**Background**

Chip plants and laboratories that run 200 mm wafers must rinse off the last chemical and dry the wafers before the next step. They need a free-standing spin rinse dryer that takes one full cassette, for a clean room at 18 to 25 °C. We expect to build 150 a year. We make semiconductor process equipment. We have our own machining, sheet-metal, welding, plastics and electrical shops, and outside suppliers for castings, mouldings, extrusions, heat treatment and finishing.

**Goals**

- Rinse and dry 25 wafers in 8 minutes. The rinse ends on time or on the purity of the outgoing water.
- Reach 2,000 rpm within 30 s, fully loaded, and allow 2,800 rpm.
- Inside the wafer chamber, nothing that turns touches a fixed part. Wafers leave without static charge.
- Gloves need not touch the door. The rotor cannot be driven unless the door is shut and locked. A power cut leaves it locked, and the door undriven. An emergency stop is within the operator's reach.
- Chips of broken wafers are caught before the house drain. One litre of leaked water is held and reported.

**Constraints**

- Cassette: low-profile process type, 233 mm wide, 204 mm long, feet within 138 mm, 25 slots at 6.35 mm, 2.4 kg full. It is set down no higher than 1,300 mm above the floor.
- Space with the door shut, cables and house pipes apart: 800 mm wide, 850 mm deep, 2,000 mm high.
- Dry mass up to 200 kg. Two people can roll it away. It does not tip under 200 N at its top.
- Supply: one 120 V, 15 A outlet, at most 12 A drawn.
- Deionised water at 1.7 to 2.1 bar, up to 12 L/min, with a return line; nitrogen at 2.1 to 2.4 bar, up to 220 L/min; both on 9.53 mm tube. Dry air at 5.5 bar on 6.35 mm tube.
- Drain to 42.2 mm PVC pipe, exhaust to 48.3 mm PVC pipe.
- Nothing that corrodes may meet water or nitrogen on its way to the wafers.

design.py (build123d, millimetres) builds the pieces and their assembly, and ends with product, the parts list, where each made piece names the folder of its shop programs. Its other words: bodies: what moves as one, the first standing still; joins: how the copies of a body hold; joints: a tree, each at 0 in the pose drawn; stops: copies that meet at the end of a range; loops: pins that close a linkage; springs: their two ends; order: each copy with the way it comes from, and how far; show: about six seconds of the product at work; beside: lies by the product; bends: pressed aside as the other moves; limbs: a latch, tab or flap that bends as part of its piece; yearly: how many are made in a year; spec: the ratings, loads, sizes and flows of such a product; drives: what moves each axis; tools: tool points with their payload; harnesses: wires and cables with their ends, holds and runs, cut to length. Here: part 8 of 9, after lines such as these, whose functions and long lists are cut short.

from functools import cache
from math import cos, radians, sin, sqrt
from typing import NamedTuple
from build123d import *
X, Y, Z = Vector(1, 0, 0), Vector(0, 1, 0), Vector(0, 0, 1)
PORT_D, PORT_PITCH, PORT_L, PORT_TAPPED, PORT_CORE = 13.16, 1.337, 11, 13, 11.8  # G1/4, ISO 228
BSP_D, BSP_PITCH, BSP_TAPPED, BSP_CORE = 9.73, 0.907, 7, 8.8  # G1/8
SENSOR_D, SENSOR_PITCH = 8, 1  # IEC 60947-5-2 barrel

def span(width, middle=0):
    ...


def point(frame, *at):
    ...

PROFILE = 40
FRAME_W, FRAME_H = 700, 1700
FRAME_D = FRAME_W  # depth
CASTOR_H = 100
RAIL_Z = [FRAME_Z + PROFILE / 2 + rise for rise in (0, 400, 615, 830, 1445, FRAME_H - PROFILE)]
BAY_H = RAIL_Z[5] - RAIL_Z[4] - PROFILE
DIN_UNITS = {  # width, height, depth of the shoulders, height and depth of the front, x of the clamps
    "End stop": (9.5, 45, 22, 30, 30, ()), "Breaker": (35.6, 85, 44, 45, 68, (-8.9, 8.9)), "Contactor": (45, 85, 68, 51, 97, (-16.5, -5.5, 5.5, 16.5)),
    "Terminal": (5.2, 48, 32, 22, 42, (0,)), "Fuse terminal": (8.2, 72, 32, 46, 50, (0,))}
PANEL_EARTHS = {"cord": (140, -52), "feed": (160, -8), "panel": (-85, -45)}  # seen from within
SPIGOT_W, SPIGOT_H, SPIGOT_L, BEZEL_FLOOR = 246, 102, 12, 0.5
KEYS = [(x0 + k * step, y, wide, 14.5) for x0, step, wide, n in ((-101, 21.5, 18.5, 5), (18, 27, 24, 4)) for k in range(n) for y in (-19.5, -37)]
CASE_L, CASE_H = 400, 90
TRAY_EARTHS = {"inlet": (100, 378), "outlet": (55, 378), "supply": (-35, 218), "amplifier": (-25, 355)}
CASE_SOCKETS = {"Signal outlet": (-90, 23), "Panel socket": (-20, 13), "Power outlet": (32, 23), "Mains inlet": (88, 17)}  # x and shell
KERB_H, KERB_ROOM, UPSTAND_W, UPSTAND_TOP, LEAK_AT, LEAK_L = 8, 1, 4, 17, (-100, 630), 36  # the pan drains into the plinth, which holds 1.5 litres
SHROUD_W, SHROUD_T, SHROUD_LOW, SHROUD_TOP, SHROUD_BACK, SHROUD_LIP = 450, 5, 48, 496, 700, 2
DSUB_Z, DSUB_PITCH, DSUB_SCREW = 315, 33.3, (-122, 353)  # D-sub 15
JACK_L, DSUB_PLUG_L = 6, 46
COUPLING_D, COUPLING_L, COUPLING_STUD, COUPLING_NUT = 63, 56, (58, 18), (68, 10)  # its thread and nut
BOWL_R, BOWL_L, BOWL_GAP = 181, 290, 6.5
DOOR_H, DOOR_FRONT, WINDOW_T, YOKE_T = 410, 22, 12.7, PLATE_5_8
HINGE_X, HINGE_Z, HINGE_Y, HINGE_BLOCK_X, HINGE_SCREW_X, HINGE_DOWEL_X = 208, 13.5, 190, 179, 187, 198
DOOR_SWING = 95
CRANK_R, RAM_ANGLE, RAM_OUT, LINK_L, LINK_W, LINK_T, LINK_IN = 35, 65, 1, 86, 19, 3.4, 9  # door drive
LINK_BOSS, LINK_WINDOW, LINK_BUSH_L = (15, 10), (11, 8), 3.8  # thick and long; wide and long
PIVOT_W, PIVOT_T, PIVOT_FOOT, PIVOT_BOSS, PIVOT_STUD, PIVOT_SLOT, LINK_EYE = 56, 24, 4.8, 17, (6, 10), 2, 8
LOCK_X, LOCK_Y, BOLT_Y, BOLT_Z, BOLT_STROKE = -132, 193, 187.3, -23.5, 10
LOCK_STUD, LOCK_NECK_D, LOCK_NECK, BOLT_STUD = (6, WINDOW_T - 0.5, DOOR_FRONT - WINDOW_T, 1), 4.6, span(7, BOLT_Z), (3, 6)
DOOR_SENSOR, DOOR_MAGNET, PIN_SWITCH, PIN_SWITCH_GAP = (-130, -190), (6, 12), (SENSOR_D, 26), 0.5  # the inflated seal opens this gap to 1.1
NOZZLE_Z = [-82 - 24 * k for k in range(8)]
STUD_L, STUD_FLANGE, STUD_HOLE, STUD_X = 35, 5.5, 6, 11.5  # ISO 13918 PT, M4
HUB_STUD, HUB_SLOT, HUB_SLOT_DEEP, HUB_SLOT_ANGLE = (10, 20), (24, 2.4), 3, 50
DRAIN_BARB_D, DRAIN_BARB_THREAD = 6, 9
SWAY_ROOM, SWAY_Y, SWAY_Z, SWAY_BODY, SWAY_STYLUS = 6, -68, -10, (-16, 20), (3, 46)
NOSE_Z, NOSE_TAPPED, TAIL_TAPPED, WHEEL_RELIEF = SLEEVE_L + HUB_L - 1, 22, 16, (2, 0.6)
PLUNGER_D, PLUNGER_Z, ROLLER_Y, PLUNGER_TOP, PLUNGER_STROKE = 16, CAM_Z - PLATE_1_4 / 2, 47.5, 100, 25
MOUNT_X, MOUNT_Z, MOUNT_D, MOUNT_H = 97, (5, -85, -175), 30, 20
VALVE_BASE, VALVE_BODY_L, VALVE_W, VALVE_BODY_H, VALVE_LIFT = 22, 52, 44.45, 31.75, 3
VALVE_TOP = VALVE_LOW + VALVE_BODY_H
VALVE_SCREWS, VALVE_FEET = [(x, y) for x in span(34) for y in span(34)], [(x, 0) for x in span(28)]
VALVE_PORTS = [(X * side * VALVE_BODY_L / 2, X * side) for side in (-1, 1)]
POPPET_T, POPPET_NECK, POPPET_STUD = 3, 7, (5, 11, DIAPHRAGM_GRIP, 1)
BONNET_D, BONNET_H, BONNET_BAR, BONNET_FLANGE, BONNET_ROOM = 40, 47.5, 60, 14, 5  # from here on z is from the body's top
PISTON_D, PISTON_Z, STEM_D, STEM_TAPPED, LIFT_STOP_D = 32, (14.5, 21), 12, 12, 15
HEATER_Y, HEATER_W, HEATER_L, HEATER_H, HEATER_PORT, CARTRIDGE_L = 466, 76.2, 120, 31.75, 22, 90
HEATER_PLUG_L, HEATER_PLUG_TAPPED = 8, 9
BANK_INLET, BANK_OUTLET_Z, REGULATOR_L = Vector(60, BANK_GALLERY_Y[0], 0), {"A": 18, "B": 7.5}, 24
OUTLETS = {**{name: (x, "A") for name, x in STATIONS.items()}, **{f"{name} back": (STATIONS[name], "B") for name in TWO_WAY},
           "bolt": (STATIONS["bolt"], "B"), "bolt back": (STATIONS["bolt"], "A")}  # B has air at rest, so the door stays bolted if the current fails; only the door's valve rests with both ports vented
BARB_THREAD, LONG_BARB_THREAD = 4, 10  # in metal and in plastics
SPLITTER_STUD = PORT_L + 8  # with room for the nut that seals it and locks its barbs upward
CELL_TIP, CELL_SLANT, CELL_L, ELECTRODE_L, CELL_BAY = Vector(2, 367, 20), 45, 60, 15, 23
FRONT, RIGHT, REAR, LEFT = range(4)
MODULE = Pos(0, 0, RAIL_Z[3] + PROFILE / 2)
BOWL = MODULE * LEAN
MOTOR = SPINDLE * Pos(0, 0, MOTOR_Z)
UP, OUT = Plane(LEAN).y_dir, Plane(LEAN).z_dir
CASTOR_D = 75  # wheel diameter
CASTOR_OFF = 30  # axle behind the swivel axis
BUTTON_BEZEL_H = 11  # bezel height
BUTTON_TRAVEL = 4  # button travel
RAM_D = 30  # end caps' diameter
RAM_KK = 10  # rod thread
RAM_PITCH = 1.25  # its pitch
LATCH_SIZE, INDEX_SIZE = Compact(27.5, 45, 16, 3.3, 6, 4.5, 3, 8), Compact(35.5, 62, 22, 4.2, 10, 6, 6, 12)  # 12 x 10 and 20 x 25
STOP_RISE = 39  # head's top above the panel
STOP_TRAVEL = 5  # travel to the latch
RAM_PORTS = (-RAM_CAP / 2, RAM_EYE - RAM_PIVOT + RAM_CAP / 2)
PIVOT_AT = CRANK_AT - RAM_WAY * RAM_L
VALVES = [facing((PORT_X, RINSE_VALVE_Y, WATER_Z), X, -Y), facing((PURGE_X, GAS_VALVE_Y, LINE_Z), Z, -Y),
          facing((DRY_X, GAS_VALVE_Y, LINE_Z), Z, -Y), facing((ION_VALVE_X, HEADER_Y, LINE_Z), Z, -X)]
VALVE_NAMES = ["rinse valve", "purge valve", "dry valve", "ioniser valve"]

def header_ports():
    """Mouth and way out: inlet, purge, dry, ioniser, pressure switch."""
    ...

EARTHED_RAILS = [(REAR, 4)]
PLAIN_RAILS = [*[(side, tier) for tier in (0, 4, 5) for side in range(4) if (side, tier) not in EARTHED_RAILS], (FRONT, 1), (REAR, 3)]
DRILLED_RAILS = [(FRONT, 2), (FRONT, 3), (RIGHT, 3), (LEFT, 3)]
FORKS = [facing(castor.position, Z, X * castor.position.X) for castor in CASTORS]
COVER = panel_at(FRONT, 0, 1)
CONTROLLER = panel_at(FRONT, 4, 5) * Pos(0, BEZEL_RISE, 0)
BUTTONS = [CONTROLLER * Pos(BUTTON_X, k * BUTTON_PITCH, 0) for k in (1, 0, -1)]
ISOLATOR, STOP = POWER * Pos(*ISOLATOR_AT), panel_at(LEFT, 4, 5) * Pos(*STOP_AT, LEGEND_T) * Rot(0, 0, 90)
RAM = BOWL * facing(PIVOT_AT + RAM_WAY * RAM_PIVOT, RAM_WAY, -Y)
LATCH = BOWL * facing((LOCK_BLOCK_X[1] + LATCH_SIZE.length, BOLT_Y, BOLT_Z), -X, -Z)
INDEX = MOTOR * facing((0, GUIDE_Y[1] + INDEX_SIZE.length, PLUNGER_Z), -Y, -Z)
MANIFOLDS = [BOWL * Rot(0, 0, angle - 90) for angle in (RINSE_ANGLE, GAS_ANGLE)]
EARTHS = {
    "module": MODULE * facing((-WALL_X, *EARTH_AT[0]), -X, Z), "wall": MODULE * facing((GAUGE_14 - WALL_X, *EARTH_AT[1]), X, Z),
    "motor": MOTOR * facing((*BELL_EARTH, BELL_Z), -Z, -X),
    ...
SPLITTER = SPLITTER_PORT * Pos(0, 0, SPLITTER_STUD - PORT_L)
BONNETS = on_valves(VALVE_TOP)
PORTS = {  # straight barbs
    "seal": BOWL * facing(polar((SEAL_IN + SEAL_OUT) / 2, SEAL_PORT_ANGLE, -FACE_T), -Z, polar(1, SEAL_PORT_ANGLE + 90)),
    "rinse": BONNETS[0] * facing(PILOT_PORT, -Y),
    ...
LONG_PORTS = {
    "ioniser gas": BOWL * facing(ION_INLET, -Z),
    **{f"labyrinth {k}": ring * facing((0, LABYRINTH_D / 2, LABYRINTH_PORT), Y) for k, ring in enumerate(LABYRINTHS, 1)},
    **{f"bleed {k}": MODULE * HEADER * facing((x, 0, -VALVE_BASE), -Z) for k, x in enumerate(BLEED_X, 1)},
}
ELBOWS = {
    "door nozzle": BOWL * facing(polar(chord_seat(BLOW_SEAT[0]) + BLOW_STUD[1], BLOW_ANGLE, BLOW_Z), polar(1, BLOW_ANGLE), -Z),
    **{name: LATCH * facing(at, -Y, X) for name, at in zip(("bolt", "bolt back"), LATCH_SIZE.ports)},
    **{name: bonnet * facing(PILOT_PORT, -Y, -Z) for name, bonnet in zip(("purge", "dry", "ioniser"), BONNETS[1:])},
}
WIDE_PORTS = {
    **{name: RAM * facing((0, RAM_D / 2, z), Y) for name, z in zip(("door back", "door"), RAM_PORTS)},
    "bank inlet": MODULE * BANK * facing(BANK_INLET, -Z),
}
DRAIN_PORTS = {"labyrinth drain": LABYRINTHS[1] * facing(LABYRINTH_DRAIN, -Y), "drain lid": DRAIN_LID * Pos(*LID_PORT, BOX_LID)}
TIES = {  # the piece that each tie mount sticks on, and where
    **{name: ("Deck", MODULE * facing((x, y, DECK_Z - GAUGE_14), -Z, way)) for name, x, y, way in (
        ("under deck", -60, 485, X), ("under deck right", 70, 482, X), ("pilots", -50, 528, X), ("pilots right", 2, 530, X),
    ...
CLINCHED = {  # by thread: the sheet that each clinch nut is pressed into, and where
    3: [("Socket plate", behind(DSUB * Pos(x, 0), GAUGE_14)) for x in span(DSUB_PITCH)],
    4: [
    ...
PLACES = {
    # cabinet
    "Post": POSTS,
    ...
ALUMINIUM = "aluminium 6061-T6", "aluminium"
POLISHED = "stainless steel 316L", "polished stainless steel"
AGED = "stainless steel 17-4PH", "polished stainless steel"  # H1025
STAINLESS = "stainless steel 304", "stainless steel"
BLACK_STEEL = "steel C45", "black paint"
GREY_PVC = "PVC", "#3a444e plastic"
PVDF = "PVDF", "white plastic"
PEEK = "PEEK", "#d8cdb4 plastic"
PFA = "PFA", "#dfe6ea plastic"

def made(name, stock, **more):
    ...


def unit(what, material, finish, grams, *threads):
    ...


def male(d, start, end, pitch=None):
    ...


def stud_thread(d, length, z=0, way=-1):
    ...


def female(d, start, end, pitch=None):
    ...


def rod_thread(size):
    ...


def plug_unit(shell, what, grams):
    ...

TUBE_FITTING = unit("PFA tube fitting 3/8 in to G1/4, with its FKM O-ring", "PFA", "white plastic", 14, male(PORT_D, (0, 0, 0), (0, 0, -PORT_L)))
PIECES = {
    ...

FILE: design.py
    "Door sensor": unit("coded magnetic door interlock sensor M8 x 1, PNP 24 V", "PTFE", "white plastic", 14, male(SENSOR_D, (0, 0, 1), (0, 0, -32), SENSOR_PITCH)),
    "Door sensor nut": {"bought": "ISO4035 M8x1", "finish": "stainless steel"},
    # door
    "Window": made("Window", ("acrylic", "clear"), threads=[female(d, (*at, DOOR_FRONT - WINDOW_T), (*at, DOOR_FRONT)) for d, at in ((LOCK_STUD[0], (LOCK_X, LOCK_Y)), (DOOR_MAGNET[0], DOOR_SENSOR))]),
    "Yoke": made("Yoke", POLISHED),
    "Window pin": {"bought": "ISO4026 M5x30", "finish": "stainless steel"},
    "Door magnet": unit("coded actuator magnet for the door sensor, in a threaded plastic case M6 x 12", "PBT", "white plastic", 1, male(DOOR_MAGNET[0], (0, 0, 0), Z * -DOOR_MAGNET[1])),
    "Hinge block": made("Hinge block", POLISHED),
    "Hinge bush": made("Hinge bush", PEEK),
    "Hinge pin": unit("hardened dowel pin 6 x 30, ISO 8734", "stainless steel 420", "stainless steel", 6.6),
    "Hinge dowel": {"bought": "ISO2338 4x14", "finish": "stainless steel"},
    "Hinge screw": {"bought": "ISO4762 M5x25", "finish": "stainless steel"},
    "Door cylinder": unit("round air cylinder 25 x 50, magnetic piston, 295 N at 6 bar", "stainless steel 304 and aluminium", "aluminium", 189,
                          *[female(BSP_D, (0, RAM_D / 2, z), (0, RAM_D / 2 - 5, z), BSP_PITCH) for z in RAM_PORTS]),
    "Door cylinder rod": unit("round air cylinder 25 x 50, magnetic piston, 295 N at 6 bar", "stainless steel", "chrome", 106.0, male(10, (0, 0, 28), (0, 0, 50), 1.25)),
    "Door link": made("Door link", STAINLESS, threads=[female(RAM_KK, Z * -LINK_L, Z * (LINK_BOSS[1] - LINK_L), RAM_PITCH)]),
    "Link bush": made("Link bush", PEEK),
    "Link nut": {"bought": "ISO4035 M10x1.25", "finish": "stainless steel"},
    "Crank pin": made("Crank pin", (AGED[0], "stainless steel")),
    "Pivot block": made("Pivot block", STAINLESS, threads=[female(6, (0, 0, 0), UP * -11)]),
    "Pivot pin": made("Pivot pin", (AGED[0], "stainless steel"), threads=[stud_thread(*PIVOT_STUD)]),
    "Lock pin": made("Lock pin", AGED, threads=[stud_thread(*LOCK_STUD)]),
    "Lock block": made("Lock block", ALUMINIUM),
    "Lock bolt": made("Lock bolt", STAINLESS),
    "Pin switch": unit("inductive proximity switch M8 x 1, flush, range 3 mm, two-wire 24 V, normally open", "stainless steel 304", "stainless steel", 10,
                       male(SENSOR_D, (0, 0, 0), Z * PIN_SWITCH[1], SENSOR_PITCH)),
    "Pin switch nut": {"bought": "ISO4035 M8x1", "finish": "stainless steel"},
    "Lock screw": {"bought": "ISO4762 M4x35", "finish": "stainless steel"},
    "Lock cylinder": unit("compact air cylinder 12 x 10, magnetic piston, double-acting, with a spring of 5 to 10 N that pushes the rod out", "aluminium", "aluminium", 80, *[female(5, at, at + Y * 4.5) for at in LATCH_SIZE.ports]),
    "Lock cylinder rod": unit("compact air cylinder 12 x 10, magnetic piston, double-acting, with a spring of 5 to 10 N that pushes the rod out", "stainless steel", "stainless steel", 7.8, rod_thread(LATCH_SIZE)),
    "Lock cylinder screw": {"bought": "ISO4762 M3x50", "finish": "stainless steel"},
    # rotor
    "Rotor plate": made("Rotor plate", AGED),
    "Rotor ring": made("Rotor ring", AGED),
    "Guide rod": made("Guide rod", AGED),
    "Side rod": made("Side rod", AGED),
    "Nest pin": made("Nest pin", AGED),
    "Wafer bar": made("Wafer bar", AGED),
    "Bar sleeve": made("Bar sleeve", ("PTFE", "white plastic")),
    "Sleeve pin": {"bought": "ISO2338 2x8", "finish": "stainless steel"},
    "Rotor bolt": {"bought": "ISO10642 M6x16", "finish": "stainless steel"},
    "Counterweight": made("Counterweight", AGED),
    "Trim weight": {"bought": "ISO7093 M6", "finish": "stainless steel"},
    "Trim weight screw": {"bought": "ISO4762 M6x12", "finish": "stainless steel"},
    # spindle and motor
    "Drive plate": made("Drive plate", POLISHED),
    "Hub screw": made("Hub screw", POLISHED, threads=[stud_thread(*HUB_STUD)]),
    "Seal sleeve": made("Seal sleeve", POLISHED),
    "Sleeve seal": {"bought": "ORING 25x2"},
    "Labyrinth ring": made("Labyrinth ring", PVDF),
    "Labyrinth drain ring": made("Labyrinth drain ring", PVDF),
    "Labyrinth screw": {"bought": "ISO7380 M5x35", "finish": "stainless steel"},
    "Labyrinth seal": unit("V-ring VA-60, FKM", "rubber FKM", "black rubber", 10),
    "Shaft": made("Shaft", ("stainless steel 17-4PH", "stainless steel"), threads=[female(10, Z * NOSE_Z, Z * (NOSE_Z - NOSE_TAPPED))]),
    "Nose key": unit("parallel key 8 x 7 x 20 DIN 6885 A", "stainless steel 316", "stainless steel", 8),
    "Tail key": unit("parallel key 6 x 6 x 18 DIN 6885 A", "stainless steel 316", "stainless steel", 5),
    "Motor housing": made("Motor housing", BLACK_STEEL),
    "Bearing cap": made("Bearing cap", STAINLESS),
    "End bell": made("End bell", BLACK_STEEL),
    "Bearing cap screw": {"bought": "ISO10642 M5x20", "finish": "stainless steel"},
    "End bell screw": {"bought": "ISO4762 M6x30", "finish": "stainless steel"},
    "Front bearing inner ring": {"bought": "BEARING 6206"},
    "Front bearing outer ring": {"bought": "BEARING 6206"},
    "Rear bearing inner ring": {"bought": "BEARING 6205"},
    "Rear bearing outer ring": {"bought": "BEARING 6205"},
    "Preload spring": unit("wave washer 51 x 43 for bearing 6205, 3 free, 1 fitted, 130 N", "spring steel", "blackened steel", 2),
    "Motor stator": unit("frameless brushless motor 100 x 40, 160 V, 375 W, 1.8 N m, 3200 rpm, Hall sensors", "laminated silicon steel", "steel", 1150),
    "Motor windings": unit("frameless brushless motor 100 x 40, 160 V, 375 W, 1.8 N m, 3200 rpm, Hall sensors", "copper", "copper", 720),
    "Motor magnets": unit("frameless brushless motor 100 x 40, 160 V, 375 W, 1.8 N m, 3200 rpm, Hall sensors", "steel ring with neodymium magnets", "nickel", 410),
    "Lead bush": unit("push-in cable bush 18 x 14 x 20", "rubber", "black rubber", 3),
    "Index cam": made("Index cam", ("stainless steel 17-4PH", "stainless steel")),
    "Tacho disc": made("Tacho disc", STAINLESS),
    "Tail cap": made("Tail cap", STAINLESS),
    "Tail lock washer": unit("wedge lock washer pair M8, DIN 25201", "stainless steel 316", "stainless steel", 1.2),
    "Tail screw": {"bought": "ISO4762 M8x20", "finish": "stainless steel"},
    "Plunger guide": made("Plunger guide", ("aluminium 6061-T6", "dark grey anodised aluminium")),
    "Plunger": made("Plunger", ("bronze CuAl10", "bronze")),
    "Roller": {"bought": "BEARING 625"},
    "Roller pin": {"bought": "ISO2338 5x14", "finish": "stainless steel"},
    "Guide screw": {"bought": "ISO4762 M5x45", "finish": "stainless steel"},
    "Guide pin": {"bought": "ISO4026 M4x12", "finish": "stainless steel"},
    "Positioner cylinder": unit("compact air cylinder 20 x 25, magnetic piston", "aluminium", "aluminium", 153, *[female(5, at, at + Y * 4.5) for at in INDEX_SIZE.ports]),
    "Positioner rod": unit("compact air cylinder 20 x 25, magnetic piston", "stainless steel", "stainless steel", 32.6, rod_thread(INDEX_SIZE)),
    "Reed switch": unit("reed switch 24 V 0.1 A, 1 NO, with screw clip for a T-slot and upright lead", "PA6", "black plastic", 2),
    "Positioner screw": {"bought": "ISO4762 M4x70", "finish": "stainless steel"},
    "Fork post": made("Fork post", ALUMINIUM),
    "Speed sensor": unit("slotted optical sensor 24 V, 5 mm slot", "PBT", "black plastic", 3),
    "Speed sensor screw": {"bought": "ISO4762 M3x35", "finish": "stainless steel"},
    "Right wing": made("Right wing", ALUMINIUM),
    "Left wing": made("Left wing", ALUMINIUM),
    "Wing screw": {"bought": "ISO4762 M6x16", "finish": "stainless steel"},
    "Rubber mount": unit("rubber buffer mount 30 x 20 M8, neoprene 70 Shore A, stud 20 mm and tapped hole", "rubber CR", "black rubber", 42, male(8, (0, 0, 0), (0, 0, -20)), female(8, (0, 0, MOUNT_H), (0, 0, MOUNT_H - 8))),  # rubber between steel ends
    "Mount screw": {"bought": "ISO4762 M8x14", "finish": "stainless steel"},
    "Mount nut": {"bought": "ISO7040 M8", "finish": "stainless steel"},
    "Sway switch": unit("all-round touch switch M8 x 1 with a wobble stylus, 24 V, normally closed", "stainless steel 304", "stainless steel", 12, male(SENSOR_D, *[Z * z for z in SWAY_BODY], SENSOR_PITCH)),
    "Sway lug": made("Sway lug", STAINLESS),
    "Sway striker": made("Sway striker", STAINLESS),
    "Striker screw": {"bought": "ISO4762 M4x8", "finish": "stainless steel"},
    "Right stand": made("Right stand", STAINLESS),
    "Left stand": made("Left stand", STAINLESS),
    "Stand web": made("Stand web", STAINLESS),
    "Stand screw": {"bought": "ISO7380 M8x20", "finish": "stainless steel"},
    "Stand nut": {"bought": "ISO7040 M8", "finish": "stainless steel"},
    # drain and exhaust
    "Drain box": made("Drain box", GREY_PVC),
    "Drain lid": made("Drain lid", GREY_PVC),
    "Drain lid gasket": made("Drain lid gasket", ("foam", "black rubber")),
    "Drain lid screw": {"bought": "ISO4762 M4x25", "finish": "stainless steel"},
    "Drain box shim": unit("pack of slotted shims for M5, 19 across, chosen to fit from 0.1 to 4 mm", "stainless steel 304", "stainless steel", 3.5),
    "Drain box washer": unit("heavy washer M5, 15 x 2, DIN 7349", "stainless steel 304", "stainless steel", 2.4),
    "Drain box screw": {"bought": "ISO4762 M5x20", "finish": "stainless steel"},
    "Spigot keeper": made("Spigot keeper", STAINLESS),
    "Keeper screw": {"bought": "ISO4762 M5x16", "finish": "stainless steel"},
    "Drain seal": {"bought": "ORING 44x2.5"},
    "Resistivity cell": unit("resistivity sensor 0 to 20 megohm cm, G1/4 with its FKM O-ring, probe 60 long, electrodes 15 long", "titanium", "stainless steel", 75, male(PORT_D, (0, 0, 0), (0, 0, -PORT_L))),
    "Exhaust branch": made("Exhaust branch", GREY_PVC),
    "Exhaust riser": made("Exhaust riser", GREY_PVC),
    "Exhaust outlet": made("Exhaust outlet", GREY_PVC),
    "Exhaust coupling": made("Exhaust coupling", GREY_PVC, threads=[stud_thread(*COUPLING_STUD)]),
    "Exhaust seal": {"bought": "ORING 48x2.5", "finish": "black rubber"},
    "Exhaust nut": unit("plastic back nut M58 x 1.5", "PVC", "#3a444e plastic", 19, female(COUPLING_STUD[0], (0, 0, 0), Z * COUPLING_NUT[1])),
    # valves, heater and tubes
    "Wet wall": made("Wet wall", STAINLESS),
    "Dry wall": made("Dry wall", STAINLESS),
    "Deck": made("Deck", STAINLESS),
    "Wall screw": {"bought": "ISO7380 M5x8", "finish": "stainless steel"},
    "Deck screw": {"bought": "ISO7380 M4x6", "finish": "stainless steel"},
    "Valve base": made("Valve base", STAINLESS),
    "Valve body": made("Valve body", PVDF, threads=[female(PORT_D, mouth, mouth - way * PORT_TAPPED) for mouth, way in VALVE_PORTS]),
    "Valve diaphragm": made("Valve diaphragm", ("rubber FKM", "black rubber")),
    "Valve poppet": made("Valve poppet", PEEK, threads=[stud_thread(*POPPET_STUD)]),
    "Valve bonnet": made("Valve bonnet", ("aluminium 6061-T6", "dark grey anodised aluminium")),
    "Valve piston": made("Valve piston", ("acetal (POM)", "white plastic"), threads=[female(5, (0, 0, 0), Z * STEM_TAPPED)]),
    "Stem seal": {"bought": "ORING 9x1.5"},
    "Piston seal": {"bought": "ORING 28x2"},
    "Valve spring": made("Valve spring", STAINLESS),
    "Valve cap": made("Valve cap", STAINLESS),
    "Valve circlip": {**unit("internal circlip 32 x 1.2, DIN 472", "stainless spring steel 301", "stainless steel", 2.2), "flexible": True},
    "Valve screw": {"bought": "ISO4762 M4x50", "finish": "stainless steel"},
    "Valve foot screw": {"bought": "ISO7380 M4x6", "finish": "stainless steel"},
    "Header": made("Header", PVDF, threads=[female(PORT_D, mouth, mouth - way * PORT_TAPPED) for mouth, way in header_ports()]),
    "Header screw": {"bought": "ISO4762 M4x40", "finish": "stainless steel"},
    "Pressure switch": unit("pressure switch 1.4 bar, 120 V 5 A, G1/4 with its FKM O-ring", "stainless steel 316", "stainless steel", 85, male(PORT_D, (0, 0, 0), (0, 0, -PORT_L))),
    "Heater block": made("Heater block", POLISHED),
    "Heater core": made("Heater core", POLISHED),
    "Heater pad": made("Heater pad", ("phenolic laminate", "brown plastic")),
    "Heater screw": {"bought": "ISO4762 M4x45", "finish": "stainless steel"},
    "Heater nut": {"bought": "ISO4032 M4", "finish": "stainless steel"},
    "Cartridge heater": unit("cartridge heater 12.5 x 90, 120 V 375 W", "stainless steel 304", "stainless steel", 50),
    "Cartridge screw": {"bought": "ISO4026 M4x10", "finish": "stainless steel"},
    "Thermostat": unit("bimetal thermal cut-out 120 C, 120 V 10 A, stud M4", "bakelite", "black plastic", 8, male(4, (0, 0, 0), (0, 0, -4))),
    "Thermocouple": unit("thermocouple type K, screw-in M4, with its lead", "stainless steel 304", "stainless steel", 3, male(4, (0, 0, 0), (0, 0, -4))),
    "Pipe plug": unit("socket plug G1/8 with FKM sealing ring, ISO 1179-2", "stainless steel 316", "stainless steel", 8, male(BSP_D, (0, 0, 0), Z * -HEATER_PLUG_L, BSP_PITCH)),
    "Connector": TUBE_FITTING,
    "Valve connector": TUBE_FITTING,
    "Tee": unit("PFA union tee for 3/8 in tube", "PFA", "white plastic", 32),
    "Trickle orifice": made("Trickle orifice", PVDF),
    "Check valve": unit("PFA check valve for 3/8 in tube", "PFA", "white plastic", 30),
    "Gas filter": unit("disposable gas filter 0.05 um, 200 L/min, for 3/8 in tube", "PFA", "white plastic", 160),
    "Filter clip": made("Filter clip", ("acetal (POM)", "white plastic")),
    "Filter clip screw": {"bought": "ISO7380 M4x12", "finish": "stainless steel"},
    "Pilot manifold": made("Pilot manifold", ALUMINIUM),
    "Pilot gasket": made("Pilot gasket", ("rubber NBR", "black rubber")),
    "Door solenoid": unit("pneumatic solenoid valve 4/3, two coils, spring-centred to exhaust, 15 mm, for a base, 24 V DC 1 W", "PBT", "light grey plastic", 60),
    "Cylinder solenoid": unit("pneumatic solenoid valve 4/2, 15 mm, for a base, 24 V DC 1 W", "PBT", "light grey plastic", 45),
    "Pilot solenoid": unit("pneumatic solenoid valve 3/2, 15 mm, for a base, 24 V DC 1 W, closed at rest", "PBT", "light grey plastic", 38),
    "Solenoid screw": {"bought": "ISO7380 M3x25", "finish": "stainless steel"},
    "Silencer": unit("sintered exhaust silencer G1/8", "sintered bronze", "bronze", 6, male(BSP_D, (0, 0, 0), (0, 0, -5), BSP_PITCH)),
    "Gallery plug": unit("socket plug G1/8 with sealing ring", "brass", "nickel", 4, male(BSP_D, (0, 0, 0), (0, 0, -5), BSP_PITCH)),
    "Seal regulator": unit("in-line air regulator M5, set to 0.2 bar, with free return", "brass", "nickel", 20,
                           male(5, (0, 0, 0), Z * -BARB_THREAD), female(5, Z * REGULATOR_L, Z * (REGULATOR_L - 5))),
    "Bank screw": {"bought": "ISO4762 M4x30", "finish": "stainless steel"},
    "Ioniser supply": unit("ioniser high-voltage module 24 V 5 W, 5 kV", "ABS", "black plastic", 350),
    "Ioniser supply screw": {"bought": "ISO7380 M4x8", "finish": "stainless steel"},
    "Water tube": made("Water tube", PFA, flexible=True),
    "Return tube": made("Return tube", PFA, flexible=True),
    "Gas tube": made("Gas tube", PFA, flexible=True),
    "Rinse tube": made("Rinse tube", PFA, flexible=True),
    "Purge tube": made("Purge tube", PFA, flexible=True),
    "Dry tube": made("Dry tube", PFA, flexible=True),
    "Hot tube": made("Hot tube", PFA, flexible=True),
    "Tube nipple": made("Tube nipple", PFA, flexible=True),
    # hoses and wires
    "Gas splitter": made("Gas splitter", POLISHED, threads=[stud_thread(PORT_D, SPLITTER_STUD)]),
    "Splitter nut": unit("sealing lock nut G1/4, whose PTFE ring closes thread and seat", "stainless steel 316", "stainless steel", 6, female(PORT_D, (0, 0, 0), Z * 5)),
    "Barb": unit("hose barb M5 for 4 mm tube", "stainless steel 316", "stainless steel", 2, male(5, (0, 0, 0), Z * -BARB_THREAD)),
    "Long barb": unit("hose barb M5 x 10 for 4 mm tube", "stainless steel 316", "stainless steel", 3, male(5, (0, 0, 0), Z * -LONG_BARB_THREAD)),
    "Elbow barb": unit("swivel elbow barb M5 for 4 mm tube", "stainless steel 316", "stainless steel", 3, male(5, (0, 0, 0), (0, 0, -4))),

    "Throttle barb": unit("hose barb G1/8 for 4 mm tube, with fixed throttle", "brass", "nickel", 8, male(BSP_D, (0, 0, 0), (0, 0, -4.5), BSP_PITCH)),
    "Inlet barb": unit("hose barb G1/8 for 1/4 in tube", "brass", "nickel", 9, male(BSP_D, (0, 0, 0), (0, 0, -4.5), BSP_PITCH)),
    "Drain barb": unit("hose barb M6 for 6 mm tube", "stainless steel 316", "stainless steel", 3, male(DRAIN_BARB_D, (0, 0, 0), Z * -DRAIN_BARB_THREAD)),
    "Air switch": unit("miniature pressure switch 4 bar, 24 V, G1/8", "brass", "nickel", 22, male(BSP_D, (0, 0, 0), (0, 0, -5), BSP_PITCH)),
    "Tie mount": unit("self-adhesive cable tie mount 19 x 19", "PA6", "white plastic", 1),
    "Stud mount": unit("cable tie mount with stud M3", "PA6", "white plastic", 1, male(3, (0, 0, 0), (0, 0, -4.5))),
    "Push mount": unit("push-in cable tie mount, arrowhead clip for a 4.8 hole", "PA6", "white plastic", 1),
    "Earth lock washer": unit("serrated lock washer M4, DIN 6798 A", "stainless steel 304", "stainless steel", 0.2),
    "Earth screw": {"bought": "ISO7380 M4x8", "finish": "stainless steel"},
    "Panel earth washer": {"bought": "ISO7089 M4", "finish": "stainless steel"},
    "Panel earth screw": {"bought": "ISO7380 M4x6", "finish": "stainless steel"},
    "Sheet nut M3": {"bought": "CLINCH M3", "finish": "stainless steel"},
    "Sheet nut M4": {"bought": "CLINCH M4", "finish": "stainless steel"},
    "Sheet nut M5": {"bought": "CLINCH M5", "finish": "stainless steel"},
    "Sheet nut M6": {"bought": "CLINCH M6", "finish": "stainless steel"},
    "Wall grommet": {**unit("open grommet 25 x 19, for 14 gauge sheet", "rubber", "black rubber", 3), "flexible": True},
    "Wall edging": {**unit("grommet strip for 14 gauge sheet, 340 long", "rubber", "black rubber", 4), "flexible": True},
    "Pilot grommet": {**unit("open grommet 9 x 5, for 14 gauge sheet", "rubber", "black rubber", 0.5), "flexible": True},
    "Power plug": plug_unit(23, "7 sleeves, 250 V 15 A", 60),
    "Power pin plug": plug_unit(23, "7 pins, 250 V 15 A", 52),
    "Signal plug": plug_unit(23, "37 sleeves, 5 A", 64),
    "Signal pin plug": plug_unit(23, "37 pins, 5 A", 56),
    "Feed plug": plug_unit(17, "7 sleeves, 250 V 15 A", 32),
    "Panel plug": plug_unit(13, "7 pins, 5 A", 18),
    "Cell plug": unit("D-sub plug 15 pins with hood and thumbscrews", "ABS", "grey plastic", 24, *[male(3, (x, 0, 1 + JACK_L), (x, 0, JACK_L - 3)) for x in span(DSUB_PITCH)]),
}


def each(*names):
    """The copies of these pieces; a name with its number stands for itself."""
    return [copy for name in names for copy in ([f"{name}-{k + 1}" for k in range(len(PLACES[name]))] if name in PLACES else [name])]


def some(name, *numbers):
    return [f"{name}-{k}" for k in numbers]


def plane_of(copy):
    name, _, number = copy.rpartition("-")
    return Plane(PLACES[name][int(number) - 1])


def put(names, way, travel):
    return [{"put": each(*([names] if isinstance(names, str) else names)), "from": list(way), "travel": travel}]


def first(*names):
    return [{"put": each(*names)}]


def along(names, travel, way=1):
    """Each copy comes along its own axis; those that share a way share a step."""
    steps = {}
    for copy in each(*([names] if isinstance(names, str) else names)):
        out = plane_of(copy).z_dir * way
        steps.setdefault(tuple(round(v, 4) + 0 for v in out), (out, []))[1].append(copy)
    return [step for out, copies in steps.values() for step in put(copies, out, travel)]


def via(names, *moves):
    """Straight moves, from its place outward."""
    return [{"put": each(*([names] if isinstance(names, str) else names)), "path": [list(move) for move in moves]}]


def through_mouth(*names):
    return [step for name in names for step in via(name, plane_of(f"{name}-1").z_dir * 20, OUT * 340)]


def past_axle(screw, fork):
    axle = Plane(fork).y_dir
    return via(screw, Z * -14, axle * axle.dot(plane_of(screw).origin - fork.position), Z * -CASTOR_H)


def tie_mounts(seat, travel=40):
    return along([mount for mount, (on, _) in zip(each("Tie mount"), TIES.values()) if on == seat], travel)


NUT_SHEETS = {copy: sheet for d, nuts in CLINCHED.items() for copy, (sheet, _) in zip(each(f"Sheet nut M{d}"), nuts)}


def sheet_nuts(sheet):
    return along([copy for copy, seat in NUT_SHEETS.items() if seat == sheet], 10)


def clinched(*sheets):
    return [step for sheet in sheets for step in group(sheet.lower(), first(sheet), sheet_nuts(sheet))]


def earth_screws(*names):
    numbers = [list(EARTHS).index(name) + 1 for name in names]
    return along(some("Earth lock washer", *numbers), 30) + along(some("Earth screw", *numbers), 30)


def group(name, *steps):
    return [{"group": name, "steps": sum(steps, [])}]


def of_valve(k, *names):
    """The copies of these pieces that belong to one valve."""
    shares = {"Valve screw": len(VALVE_SCREWS), "Valve foot screw": len(VALVE_FEET), "Valve connector": len(VALVE_PORTS)}
    return [copy for name in names for n, copy in enumerate(each(name)) if n // shares.get(name, 1) == k - 1]


def fittings(*names):
    return along([PORT_COPIES[name] for name in names], 15)


def valve_group(k):
    name, parts = VALVE_NAMES[k - 1], lambda *names: of_valve(k, *names)
    return (group(f"{name} piston", first(*parts("Valve piston")), along(parts("Stem seal"), 15, -1), along(parts("Piston seal"), 25))
            + group(f"{name} actuator", first(*parts("Valve bonnet")), put(f"@{name} piston", Plane(BONNETS[k - 1]).z_dir, BONNET_H + 5),
                    *[along(parts(piece), 30) for piece in ("Valve spring", "Valve cap", "Valve circlip")], *[along(parts(piece), 20, -1) for piece in ("Valve diaphragm", "Valve poppet")])
            + group(name, first(*parts("Valve base")), along(parts("Valve body"), 20), put(f"@{name} actuator", Plane(BONNETS[k - 1]).z_dir, 20),
                    along(parts("Valve screw"), 85), along(parts("Valve connector"), 20), fittings(name.split()[0])))


def join(how, ones, others):
    ones, others = (each(*([names] if isinstance(names, str) else names)) for names in (ones, others))
    return [[one, others[k * len(others) // len(ones)], how] for k, one in enumerate(ones)]


PORT_COPIES = dict(zip([*PORTS, *LONG_PORTS, *ELBOWS, *WIDE_PORTS, *DRAIN_PORTS], each("Barb", "Long barb", "Elbow barb", "Throttle barb", "Inlet barb", "Drain barb")))
FRAME_BARS = each("Rail", "Drilled rail", "Earthed rail", "Bearer", "Upright")
RAIL_NAMES = dict(zip(PLAIN_RAILS + DRILLED_RAILS + EARTHED_RAILS, FRAME_BARS))


def end_screws(*bars):
    return along([f"Frame screw-{2 * FRAME_BARS.index(bar) + end}" for bar in each(*bars) for end in (1, 2)], 30)


def ring_of_rails(panel, tier):
    rails = [RAIL_NAMES[side, tier] for side in range(4)]
    return first(panel) + [step for rail in rails for step in put(rail, plane_of(rail).y_dir, 40)] + end_screws(*rails)


def from_top(names, tier):
    return put(names, Z, RAIL_Z[5] - RAIL_Z[tier] + 2 * PROFILE)


TUBE_ENDS = {
    "Water tube-1": ("Union-1", "Tee-1"), "Return tube-1": ("Union-3", "Tee-1"), "Gas tube-1": ("Union-2", "Gas filter-1"),
    "Rinse tube-1": ("Tee-2", "Connector-1"), "Purge tube-1": ("Valve connector-4", "Check valve-1"), "Dry tube-1": ("Valve connector-6", "Connector-8"),
    "Hot tube-1": ("Connector-7", "Connector-2"), "Tube nipple-1": ("Tee-1", "Valve connector-1"), "Tube nipple-2": ("Tee-2", "Valve connector-2"),
    "Tube nipple-3": ("Tee-2", "Check valve-1"), "Tube nipple-4": ("Connector-3", "Gas filter-1"), "Tube nipple-5": ("Connector-4", "Valve connector-3"),
    "Tube nipple-6": ("Connector-5", "Valve connector-5"), "Tube nipple-7": ("Connector-6", "Valve connector-7"),
}

JOINS = [
    *join("snap", "Post strip", "Post"), *join("snap", "Rail strip", ["Rail", "Drilled rail", "Earthed rail"]), *join("snap", "Upright strip", "Upright"),
    *join("snap", list(DIN_UNITS), "DIN rail"), *join("snap", "Push mount", "Shelf"),
    # hot-gas welds
    *join("weld", "Cover frame", "Access panel"), *join("weld", "Finger cup", "Access cover"), *join("weld", ["Pipe rest", "Floor kerb"], "Level panel-1"), *join("weld", "Floor kerb", some("Floor kerb", 2, 3, 4, 1)),
    *join("weld", "Door stop", "Surround panel-1"), *join("weld", ["Exhaust branch", "Exhaust outlet"], "Exhaust riser"),
    # TIG welds
    *join("weld", ["Face plate", "Bowl back", "Drain channel", "Front saddle", "Rear saddle", "Ioniser flange"], "Bowl shell"),
    *join("weld", ["Face plate", "Bowl back"], "Drain channel"), *join("weld", "Drain outlet", "Bowl back"), *join("weld", ["Right gusset", "Left gusset"], "Face plate"),
    *join("weld", ["Guide rod", "Side rod", "Wafer bar", "Nest pin", "Counterweight"], "Rotor plate"), *join("weld", ["Guide rod", "Side rod", "Wafer bar"], "Rotor ring"),
    *join("weld", ["Right stand", "Left stand"], "Stand web"), *join("weld", "Sway lug", "Left stand"), *join("weld", "Pan kerb", "Pan"),
    # capacitor-discharge stud welds, which leave the bowl's inside unmarked
    *join("weld", "Manifold stud", "Bowl shell"),
    # solvent cement, transfer tape and retaining compound
    *join("glue", "Waste pipe", "Trap head"), *join("glue", "Drain spigot", "Down pipe"),
    *join("glue", "Exhaust branch", "Drain box"),
    *join("glue", ["Display lens", "Key mat"], "Bezel"), *join("glue", ["Upper corner plate", "Lower corner plate"], "Face plate"), *join("glue", "Bowl heater", "Bowl shell"),
    *join("glue", "Tie mount", [seat for seat, _ in TIES.values()]),
    *join("glue", "Motor stator", "Motor housing"), *join("glue", "Motor magnets", "Shaft"),
    *join("press", ["Live bridge", "Neutral bridge"], ["Fuse terminal-1", "Terminal-1"]), *join("press", "Frame magnet", "Cover frame"), *join("press", "Cover magnet", "Access cover"),
    *join("press", each("Insert")[:6], "Upper rear panel"), *join("press", each("Insert")[6:8], "Shelf"), *join("press", each("Insert")[8:], "Upper side panel"),
    *join("press", ["Standoff", "Clinch nut", "Earth nut"], "Controller tray"),
    *join("press", ["Hinge pin", "Crank pin"], "Yoke"), *join("press", "Hinge bush", "Hinge block"), *join("press", "Hinge dowel", "Face plate"),
    *join("press", "Swirl disc", "Rinse nozzle"), *join("press", "Sleeve pin", "Wafer bar"),
    *join("press", "Link bush", "Door link"), *join("press", "Seal core", "Door seal"), *join("press", list(NUT_SHEETS), list(NUT_SHEETS.values())),
    *join("press", ["Front bearing inner ring", "Rear bearing inner ring"], "Shaft"), *join("press", "Roller pin", "Plunger"), *join("press", "Lead bush", "Motor housing"),
    *join("clamp", "Reed switch", ["Lock cylinder", "Positioner cylinder", "Positioner cylinder"]),
    # the ferrules of compression nuts, which undo with a spanner
    *[[tube, fitting, "crimp"] for tube, fittings in TUBE_ENDS.items() for fitting in fittings],
]

PUSH_BUTTONS = dict(zip(("start button", "open button", "shut button"), each("Start button", "Door button")))
BODIES = {
    "frame": ["Post-1"],
    "rotor": each("Shaft", "Rotor plate", "Rotor ring", "Guide rod", "Side rod", "Nest pin", "Wafer bar", "Bar sleeve", "Sleeve pin", "Rotor bolt", "Drive plate", "Hub screw",
                  "Seal sleeve", "Sleeve seal", "Nose key", "Tail key", "Counterweight", "Trim weight", "Trim weight screw", "Front bearing inner ring", "Rear bearing inner ring", "Motor magnets",
                  "Index cam", "Tacho disc", "Tail cap", "Tail lock washer", "Tail screw"),
    "door": each("Yoke", "Window", "Window pin", "Door magnet", "Hinge pin", "Crank pin", "Lock pin"),
    "door cylinder": each("Door cylinder", "Throttle barb"),
    "door ram": each("Door cylinder rod", "Door link", "Link bush", "Link nut"),
    "bolt": each("Lock cylinder rod", "Lock bolt"),
    "positioner": each("Positioner rod", "Plunger", "Roller", "Roller pin"),
    "cover": each("Access cover", "Finger cup", "Cover magnet"),
    "stop button": each("Stop head"),
    "isolator": each("Isolator knob"),
    **{name: of_valve(k, "Valve piston", "Valve poppet", "Stem seal", "Piston seal") for k, name in enumerate(VALVE_NAMES, 1)},
    **{name: [copy] for name, copy in PUSH_BUTTONS.items()},
    **{f"castor {k}": [f"Castor fork-{k}"] for k in range(1, 5)},
    **{f"brake {k}": [f"Castor pedal-{k}"] for k in range(1, 5)},
    **{f"wheel {k}": [f"Castor wheel-{k}"] for k in range(1, 5)},
}


def joint(name, kind, frame, at, axis, on="frame", **more):
    return {"name": name, "type": kind, "on": on, "moves": name, "at": point(frame, at), "axis": point(frame, axis) - frame.position, **more}


UPRIGHT_TURN = 180
PEDAL_RIVET = (-CASTOR_OFF - 0.2 * CASTOR_D, 0, 0.99 * CASTOR_D - CASTOR_H + 6)
JOINTS = [
    joint("rotor", "hinge", MOTOR, (0, 0, -8), Z),
    joint("door", "hinge", BOWL, (HINGE_X, 0, HINGE_Z), Y, range=[0, DOOR_SWING]),
    joint("door cylinder", "hinge", BOWL, PIVOT_AT, Y),
    joint("door ram", "slide", RAM, (0, 0, 0), Z, on="door cylinder"),
    joint("bolt", "slide", LATCH, (0, 0, LATCH_SIZE.length), Z, range=[0, BOLT_STROKE]),
    joint("positioner", "slide", INDEX, (0, 0, INDEX_SIZE.length), Z, range=[0, PLUNGER_STROKE], after={"rotor": UPRIGHT_TURN}),  # it fires near 75 rpm and rides the cam home
    joint("cover", "slide", COVER, (0, 0, 0), Z, range=[0, 100], loose=True, holds_by=["Frame magnet-1", "Cover magnet-1"]),  # it lifts right out
    joint("stop button", "slide", STOP, (0, 0, STOP_RISE), -Z, range=[0, STOP_TRAVEL], holds_by=["Stop body-1", "Stop head-1"]),
    joint("isolator", "hinge", ISOLATOR, (0, 0, 0), -Z, range=[0, 90], holds_by=["Isolator-1", "Isolator knob-1"]),
    *[joint(name, "slide", MODULE * valve, (0, 0, VALVE_TOP), Z, range=[0, VALVE_LIFT]) for name, valve in zip(VALVE_NAMES, VALVES)],
    *[joint(name, "slide", button, (0, 0, BUTTON_BEZEL_H), -Z, range=[0, BUTTON_TRAVEL]) for name, button in zip(PUSH_BUTTONS, BUTTONS)],
    *[joint(f"castor {k}", "hinge", fork, (0, 0, 0), Z) for k, fork in enumerate(FORKS, 1)],
    *[joint(f"wheel {k}", "hinge", fork, (-CASTOR_OFF, 0, CASTOR_D / 2 - CASTOR_H), Y, on=f"castor {k}") for k, fork in enumerate(FORKS, 1)],
    *[joint(f"brake {k}", "hinge", fork, PEDAL_RIVET, -Y, on=f"castor {k}", range=[0, 15], holds_by=[f"Castor fork-{k}", f"Castor pedal-{k}"]) for k, fork in enumerate(FORKS, 1)],
]

KEY_TILT = 3  # a key rocks on its web and takes its switch through 0.25
LIMBS = [{"name": f"key {k}", "of": "Key mat-1", "box": list(zip(span(wide, x), span(high, y), span(2 * SPIGOT_L))), "at": point(CONTROLLER, x, y + high / 2), "axis": X, "range": [0, KEY_TILT]}
         for k, (x, y, wide, high) in enumerate(KEYS, 1)]

DRIVES = [  # the cylinders at 5.5 bar; the door at its shortest lever, 14 mm; the bolt's pull and the valves less their springs
    {"joint": "rotor", "by": ["Motor stator-1", "Motor magnets-1"], "rated": 1.8, "peak": 5, "speed": 19200, "brake": False},  # 1.8 N m to 2000 rpm, 375 W above
    {"joint": "door", "by": ["Door cylinder-1", "Door cylinder rod-1"], "rated": 3.2, "peak": 3.8, "speed": 45, "brake": False},
    {"joint": "bolt", "by": ["Lock cylinder-1", "Lock cylinder rod-1"], "rated": 35, "peak": 62, "speed": 50, "brake": False},
    {"joint": "positioner", "by": ["Positioner cylinder-1", "Positioner rod-1"], "rated": 130, "peak": 170, "speed": 50, "brake": False},
    *[{"joint": name, "by": of_valve(k, "Valve bonnet", "Valve piston"), "rated": 220, "peak": 275, "speed": 30, "brake": False} for k, name in enumerate(VALVE_NAMES, 1)],
]

RAM_AXIS, OVER_KERB = Plane(RAM).z_dir, Z * (KERB_H + KERB_ROOM)
NOZZLES = range(len(NOZZLE_Z), 0, -1)
ORDER = sum([
    # cabinet
    first("Post"),
    group("floor", ring_of_rails("Level panel-1", 0), put("Pipe rest", Z, 40), *[put(kerb, Z, 40) for kerb in each("Floor kerb")],
          *[put(nut, plane_of(nut).x_dir * (-1) ** k, 130) for k, nut in enumerate(each("Slot nut"))]),
    from_top("@floor", 0), put("Castor pad", -Z, 30), along(["Pad screw", "Post screw"], 40),
    *[put([f"Castor {part}-{k}" for part in ("plate", "fork", "wheel", "pedal")], -Z, 30) for k in range(1, 5)],
    *[past_axle(screw, FORKS[k // 4]) for k, screw in enumerate(each("Castor screw"))],
    group("access panel", first("Access panel"), put("Cover frame", Y, 30), put("Frame magnet", -Y, 30)),
    from_top("@access panel", 0), from_top(["Lower side panel", "Lower rear panel"], 0),
    group("sump", first("Trap sump"), put("Trap screen", Z, 60)),
    group("trap", first("Trap head"), put(["Slip seal", "Trap seal"], -Z, 100), put("@sump", -Z, 60)),
    group("waste", first("Down pipe"), put("Drain spigot", Z, 40), put("Down pipe seal", Z, 20), put("@trap", -Z, 150), along("Down pipe screw", 40)),
    put("Waste pipe", Y, 380), via("@waste", Y * -40, Z * FRAME_H),
    group("low rail", first(RAIL_NAMES[FRONT, 1]), end_screws(RAIL_NAMES[FRONT, 1])), from_top("@low rail", 1), from_top("Blank panel-1", 1),
    group("front ladder", first("Middle panel"), put("Upright-1", -X, 40), put("Upright-2", X, 40), end_screws("Upright"), put("Small panel-1", -X, 40), put("Small panel-2", X, 40),
          put(some("Drilled rail", 1, 2), X, FRAME_W), end_screws(*some("Drilled rail", 1, 2))),
    from_top("@front ladder", 2),
    group("bearers", first("Bearer"), end_screws("Bearer"), put(some("Drilled rail", 3, 4), Y, FRAME_D), end_screws(*some("Drilled rail", 3, 4))),
    from_top("@bearers", 3),
    group("rear rail", first(RAIL_NAMES[REAR, 3]), end_screws(RAIL_NAMES[REAR, 3])), from_top("@rear rail", 3),
    # bowl
    clinched("Front saddle", "Rear saddle", "Right gusset", "Left gusset"),
    group("exhaust", first("Exhaust riser"), put("Exhaust branch", X, 60), put("Exhaust outlet", Y, 60)),
    group("drain box", first("Drain box"), put("Drain lid gasket", Z, 30), put("Drain lid", Z, 30), along("Drain lid screw", 30), fittings("drain lid"),
          put("Drain seal", OUT, 30), along("Resistivity cell", CELL_L + 10), put("@exhaust", -X, 30)),
    group("lock", first("Lock cylinder", "Lock cylinder rod"), along("Lock bolt", 20), put("Lock block", -X, 30), along("Lock cylinder screw", 60), put("Reed switch-1", X, 50),
          along("Pin switch", 20), along("Pin switch nut", 30)),
    group("seal sleeve", first("Seal sleeve"), put("Sleeve seal", OUT, 20)),
    *[group(f"nozzle {k}", first(f"Rinse nozzle-{k}"), along(f"Swirl disc-{k}", 10, -1)) for k in NOZZLES],
    group("door seal", first("Seal core"), put("Door seal", OUT, 20)),
    group("bowl", first("Bowl shell"), put("Drain channel", -UP, 30), put("Face plate", OUT, 30), put("Bowl back", -OUT, 30), put("Drain outlet", -OUT, 30),
          put("Ioniser flange", UP, 30), along("Manifold stud", 20),
          put("@front saddle", -UP, 80), put("@rear saddle", -UP, 80), put("@right gusset", X, 40), put("@left gusset", -X, 40),
          along("Hinge dowel", 20), earth_screws("bowl"),
          along("Nozzle seal", 15), via("Manifold", Plane(MANIFOLDS[0]).y_dir * (STUD_L + 2), OUT * -BOWL_L),
          *[via(name, Plane(MANIFOLDS[0]).y_dir * 15, OUT * -BOWL_L) for name in ("Manifold washer", "Manifold nut")],
          *[put(copy, plane_of(copy).y_dir, 30) for copy in each("Manifold gasket", "Gas manifold", "Ioniser seal", "Ioniser housing")], along("Ioniser washer", 15), along("Ioniser screw", 35),
          *[via(f"@nozzle {k}", plane_of("Rinse nozzle-1").z_dir * 20, OUT * 340) for k in NOZZLES],
          through_mouth("Gas nozzle", "Door nozzle seal", "Door nozzle"), along(["Door nozzle nut", "Emitter", "Stud mount"], 30), along(some("Connector", 1, 2), 40),
          put("Bowl heater", X + UP * 0.4, 60), *[tie_mounts(seat) for seat in ("Bowl back", "Face plate", "Left gusset")],
          fittings("seal", "ioniser gas", "door nozzle"),
          put("@lock", -OUT, 15), along("Lock screw", 45), *[put(copy, plane_of(copy).x_dir, 50) for copy in each("Shroud guide")], put("Shroud spacer", -OUT, 30), along("Face screw", 40),
          put("Door sensor", -OUT, 30), along("Door sensor nut", 28), put("@door seal", OUT, 30), put("Clamp ring", OUT, 30), along("Clamp ring screw", 30),
          put(["Upper corner plate", "Lower corner plate"], OUT, 30), put("@drain box", -OUT, 80)),
    # motor
    group("shaft", first("Shaft"), put("Motor magnets", -OUT, 160)),
    group("plunger", first("Plunger"), put(["Positioner cylinder", "Positioner rod"], UP, 30), put("Plunger guide", -UP, 80),
          put("Roller", -UP, 30), along("Roller pin", 30), along("Positioner screw", 80), along("Guide pin", 20), fittings("positioner", "positioner back"), put(some("Reed switch", 2, 3), UP, 70)),
    group("motor", first("Motor housing"), along("Lead bush", 30), put(["Motor stator", "Motor windings"], -OUT, 120), put("@shaft", -OUT, 220),
          put(["Front bearing inner ring", "Front bearing outer ring"], OUT, 90), put("Bearing cap", OUT, 80), along("Bearing cap screw", 30),
          put(["Rear bearing inner ring", "Rear bearing outer ring"], -OUT, 70), put("Preload spring", -OUT, 60), put("End bell", -OUT, 80), along("End bell screw", 40), earth_screws("motor"),
          put("Tail key", UP, 20), put("Index cam", -OUT, 40), put("Tacho disc", -OUT, 30), put("Tail cap", -OUT, 30), along("Tail lock washer", 20), along("Tail screw", 30),
          put("@plunger", UP, 60), along("Guide screw", 55), put("Fork post", -X, 30), put("Speed sensor", -X, 30), along("Speed sensor screw", 45),
          put("Right wing", X, 30), put("Left wing", -X, 30), along("Wing screw", 30),
          put("Labyrinth drain ring", OUT, 70), put("@seal sleeve", OUT, 70), put("Labyrinth ring", OUT, 50), along("Labyrinth screw", 40), put("Labyrinth seal", OUT, 40), fittings("labyrinth 1", "labyrinth 2", "labyrinth drain")),
    group("stand", first("Stand web"), put("Right stand", X, 30), put("Left stand", -X, 30), put("Sway lug", -X, 50), along("Rubber mount", 30),
          via(some("Mount nut", 1, 2, 3), UP * -20, X * -50), via(some("Mount nut", 4, 5, 6), UP * -20, X * 50)),
    group("rotor", first("Rotor plate"), put("Nest pin", OUT, 30), put(["Guide rod", "Side rod", "Wafer bar"], OUT, 30), put("Rotor ring", OUT, 50), put("Counterweight", -OUT, 20),
          along("Trim weight", 20), along("Trim weight screw", 20), *[via(sleeve, plane_of(sleeve).x_dir * -15, OUT * BOWL_L) for sleeve in each("Bar sleeve")], along("Sleeve pin", 15)),
    group("door", first("Yoke"), along("Hinge pin", 30), put("Window", OUT, 40), along(["Window pin", "Door magnet"], 40), put("Lock pin", -OUT, 30), along("Hinge bush", 30),
          put("Hinge block-1", -UP, 30), put("Hinge block-2", UP, 30)),
    group("door cylinder", first("Door cylinder", "Door cylinder rod"), put("Link nut", RAM_AXIS, 30), along("Throttle barb", 15)),
    group("door link", first("Door link"), along("Link bush", 15)),
    # plumbing
    *[valve_group(k) for k in (1, 2, 3, 4)],
    group("wet wall", first("Wet wall"), sheet_nuts("Wet wall"), tie_mounts("Wet wall"), along("Wall grommet-1", 30), put("@rinse valve", X, 30), along(of_valve(1, "Valve foot screw"), 30),
          put("Tube nipple-1", Y, 30), put("Tee-1", Y, 30), put("Tube nipple-2", -Y, 30), put("Tee-2", -Y, 30), put("Tube nipple-3", Z, 30), put("Check valve", Z, 30),
          put("Filter clip", -X, 30), along("Filter clip screw", 20)),
    group("pilot bank", first("Pilot manifold"), along("Pilot gasket", 20), along(["Door solenoid", "Cylinder solenoid", "Pilot solenoid"], 20), along("Solenoid screw", 35),
          along(["Silencer", "Gallery plug", "Air switch", "Seal regulator"], 20), fittings(*[f"bank {name}" for name in (*OUTLETS, "inlet")])),
    group("dry wall", first("Dry wall"), sheet_nuts("Dry wall"), tie_mounts("Dry wall"), put("@pilot bank", -X, 60), put("Ioniser supply", -X, 60), along(["Bank screw", "Ioniser supply screw"], 40),
          along([*some("Wall grommet", 2, 3), "Wall edging"], 30), earth_screws("module", "wall", "wall middle", "wall front")),
    group("splitter", first("Gas splitter"), along("Splitter nut", 25, -1)),
    group("deck", first("Deck"), sheet_nuts("Deck"), put("Header", Z, 30), along("Header screw", 50), along([*some("Connector", 3, 4, 5, 6), "Pressure switch"], 30), fittings("bleed 1", "bleed 2"),
          along(some("Tube nipple", 4, 5, 6, 7), 30), *[put(f"@{name}", Plane(valve).x_dir, 30) for name, valve in zip(VALVE_NAMES[1:], VALVES[1:])],
          along(each("Valve foot screw")[2:], 20), along("Pilot grommet", 20, -1),
          put("Gas filter", -Z, 30), put("Heater pad", Z, 30), put("Heater block", Z, 60), along("Heater screw", 50), along("Heater nut", 20), along("Heater core", HEATER_L, -1),
          along([*some("Connector", 7, 8), "Pipe plug", "Thermostat", "Thermocouple"], 30), along("Cartridge heater", 130), along("Cartridge screw", 20), earth_screws("heater"), put("Dry tube", -Y, 30),
          put("@splitter", Plane(SPLITTER).z_dir, 30), fittings("splitter 1", "splitter 2"), tie_mounts("Deck", 80)),
    clinched("Socket plate", "Long trim", "Short trim"),
    group("coupling", first("Exhaust coupling"), put("Exhaust seal", -Y, 40)),
    group("rear panel", first("Rear panel"), put("@coupling", Y, 30), along("Exhaust nut", 30), tie_mounts("Rear panel"), along(["Union", "Air union"], 40), along(["Union nut", "Air union nut"], 40),
          put(["Power socket", "Signal socket"], -Y, 30), put("@socket plate", -Y, 30), *[along(piece, 20) for piece in (each("Earth lock washer")[-1], "Panel earth washer", "Panel earth screw")],
          put("Cell socket-1", Y, 30), along(["Socket screw", *some("Cell socket screw", 1, 2), "Socket plate screw"], 20)),
    # module
    group("module", first("Pan"), put("Pan kerb", Z, 50), sheet_nuts("Pan"), tie_mounts("Pan"), put(["Pivot block", "Rear post"], Z, 50), put("@door cylinder", UP, 60), along("Pivot pin", 40),
          via("@bowl", Z * 26, Y * 25, Z * 120), via("@door link", RAM_AXIS * 25, Z * -25, Y * -120), along(some("Pan screw", *range(1, 7), *range(11, 17)), 20),
          put("Drain box shim", Y, 30), along("Drain box washer", 20), along("Drain box screw", 25),
          via("@stand", OVER_KERB, Y * 340), along("Stand screw", 25), along("Stand nut", 20), put("@motor", -OUT, 260), along("Mount screw", 20),
          via("Nose key", UP * 4.5, OUT * 340), put("Drive plate", OUT, 340), along("Hub screw", 340),
          put("@rotor", OUT, 340), along("Rotor bolt", 340), put("@door", OUT, 80), along("Hinge screw", 40), put("Crank pin", -UP, 20),
          via("Apron block", OVER_KERB, Y * -80), along(some("Pan screw", 7, 8, 9, 10), 20),
          along("Leak switch", 30), along("Sway switch", 55, -1), along(some("Switch nut", 1, 2, 4), 30), via("Switch nut-3", OUT * (SWAY_STYLUS[1] + 1), X * -180),
          via("Sway striker", OUT * 10, UP * 75, Y * 350), along("Striker screw", 20),
          via("@wet wall", OVER_KERB, Y * 320), via("@dry wall", OVER_KERB, Y * 300), along("Wall screw", 15),
          put("@deck", Z, 280), along("Deck screw", 15), put("Water tube", Y, 30), along("Trickle orifice", 25), put("Return tube", -Z, 20), put("Gas tube", -Z, 16),
          put("Rinse tube", -Z, 16), put("Purge tube", Z, 30), put("Hot tube", Z, 30), fittings("bolt", "bolt back"),
          put("@rear panel", Y, 60), along("Rear panel screw", 30),
          put("@long trim", Y, 90), put("@short trim", Y, 90), along("Trim screw", 20),
          put("Apron", OUT, 30), along("Apron screw", 40), put("Plinth", -Z, 40), along(["Plinth screw", "Tray plug"], 40)),
    from_top("@module", 3), put("Spigot keeper", X - Y, 70),
    *[via(f"Keeper screw-{k}", Z * -20, X * aside, Z * 600) for k, aside in enumerate((-200, 290), 1)],
    *[via(f"{name}-{k}", Z * 97, *aside, way * 250) for name, aside in (("Module washer", []), ("Module bolt", []), ("Gusset bolt", [Y * 60])) for k, way in enumerate((-X, X), 1)],
    # upper cabinet
    group("surround", first("Surround panel-1"), put("Door stop", Y, 30)), from_top("@surround", 3), from_top(["Surround panel-2", "Upper side panel"], 3), along(each("Insert")[8:], 20),
    group("shelf", ring_of_rails("Shelf", 4), along([*some("Insert", 7, 8), "Push mount"], 20), put("Controller stay", Z, 30), along("Stay foot screw", 20)),
    from_top("@shelf", 4), put("Shroud", Y, SHROUD_BACK + 60),
    *[via(screw, plane_of(screw).z_dir * 20, Y * -60, plane_of(screw).z_dir * 130) for screw in each("Shroud screw")], along("Side hatch", 30), along("Hatch screw", 30),
    group("control panel", first("Control panel"), *[put([f"Button barrel-{k}", copy], -Y, 40) for k, copy in enumerate(PUSH_BUTTONS.values(), 1)],
          put("Button nut", Y, 30), put("Button contacts", Y, 30)),
    group("stop panel", first("Stop panel"), put("Stop legend", -X, 20), put(["Stop body", "Stop head"], -X, 50), put("Stop nut", X, 40), put("Stop contacts", X, 40)),
    from_top("@control panel", 4), from_top("@stop panel", 4), from_top(["Blank panel-2", "Upper rear panel"], 4), along(each("Insert")[:6], 20),
    # controller and mains
    group("tray", first("Controller tray"), along(["Clinch nut", "Earth nut"], 20), along("Standoff", 20, -1), tie_mounts("Controller tray"), earth_screws(*TRAY_EARTHS),
          put(list(CASE_SOCKETS), -Y, CASE_L + 30), along("Outlet screw", 20), put("Cell socket-2", Y, 30), along(some("Cell socket screw", 3, 4), 20),
          put("Main board", Z, 100), along("Main board screw", 20),
          via(["Power supply", "Power supply cover"], X * 12, Z * 100), along("Power supply washer", 20), along("Power supply screw", 20),
          via("Motor amplifier", Z * 10, X * -12, Z * 100), along("Amplifier screw", 20), tie_mounts("Motor amplifier", 20),
          *[put([f"Heater relay {part}-{k}" for part in ("base", "body", "terminals", "lamp")], Z, 100) for k in (1, 2)], along("Relay screw", 30)),
    group("controller", first("Bezel"), put(["Display lens", "Key mat"], Y, 30), put("Display board", Y, 30), along("Display board screw", 20),
          put("@tray", Y, 30), along("Bezel screw", 20), put("Controller lid", Z, 30), along("Lid screw", 20)),
    put("@controller", -Y, CASE_L + 60), along("Stay screw", 20),
    group("power panel", first("Power panel"), sheet_nuts("Power panel"), put("DIN rail", -Y, 30), along("DIN rail screw", 20), *[put(copy, -Y, 30) for copy in each(*DIN_UNITS)], along(["Live bridge", "Neutral bridge"], 20),
          put(["Isolator", "Isolator knob"], Y, 30), put("Isolator block", -Y, 30),
          along("Buzzer", 50), along("Buzzer nut", 50), along(["Gland", "Narrow gland"], 20), along("Gland nut", 20), tie_mounts("Power panel"), earth_screws(*PANEL_EARTHS)),
    put("@power panel", Y, 160), along("Power panel screw", 20), earth_screws("frame"),
    via(["Power pin plug", "Signal pin plug", "Feed plug", "Panel plug", "Cell plug-2"], Y * 30, Z * BAY_H),
    along(["Power plug", "Signal plug", "Cell plug-1"], 80), put("Cord plug", Z, 40),
    group("roof", ring_of_rails("Level panel-2", 5)), from_top("@roof", 5),
    group("cover", first("Access cover"), put("Finger cup", Y, 30), put("Cover magnet", Y, 30)), put("@cover", -Y, 60),
    *[put(strip, plane_of(strip).y_dir, 20) for strip in each("Post strip", "Rail strip", "Upright strip")],
], [])


# ---------------------------------------------------------------- hoses and wires; points are the module's unless a frame is named
def end(on, by, frame, at=(0, 0, 0), out=Z, row=None, **more):
    ways = {key: point(frame, way) - frame.position for key, way in (("out", out), ("row", row)) if way is not None}
    return {"on": on, "by": by, "at": point(frame, at), **ways, **more}
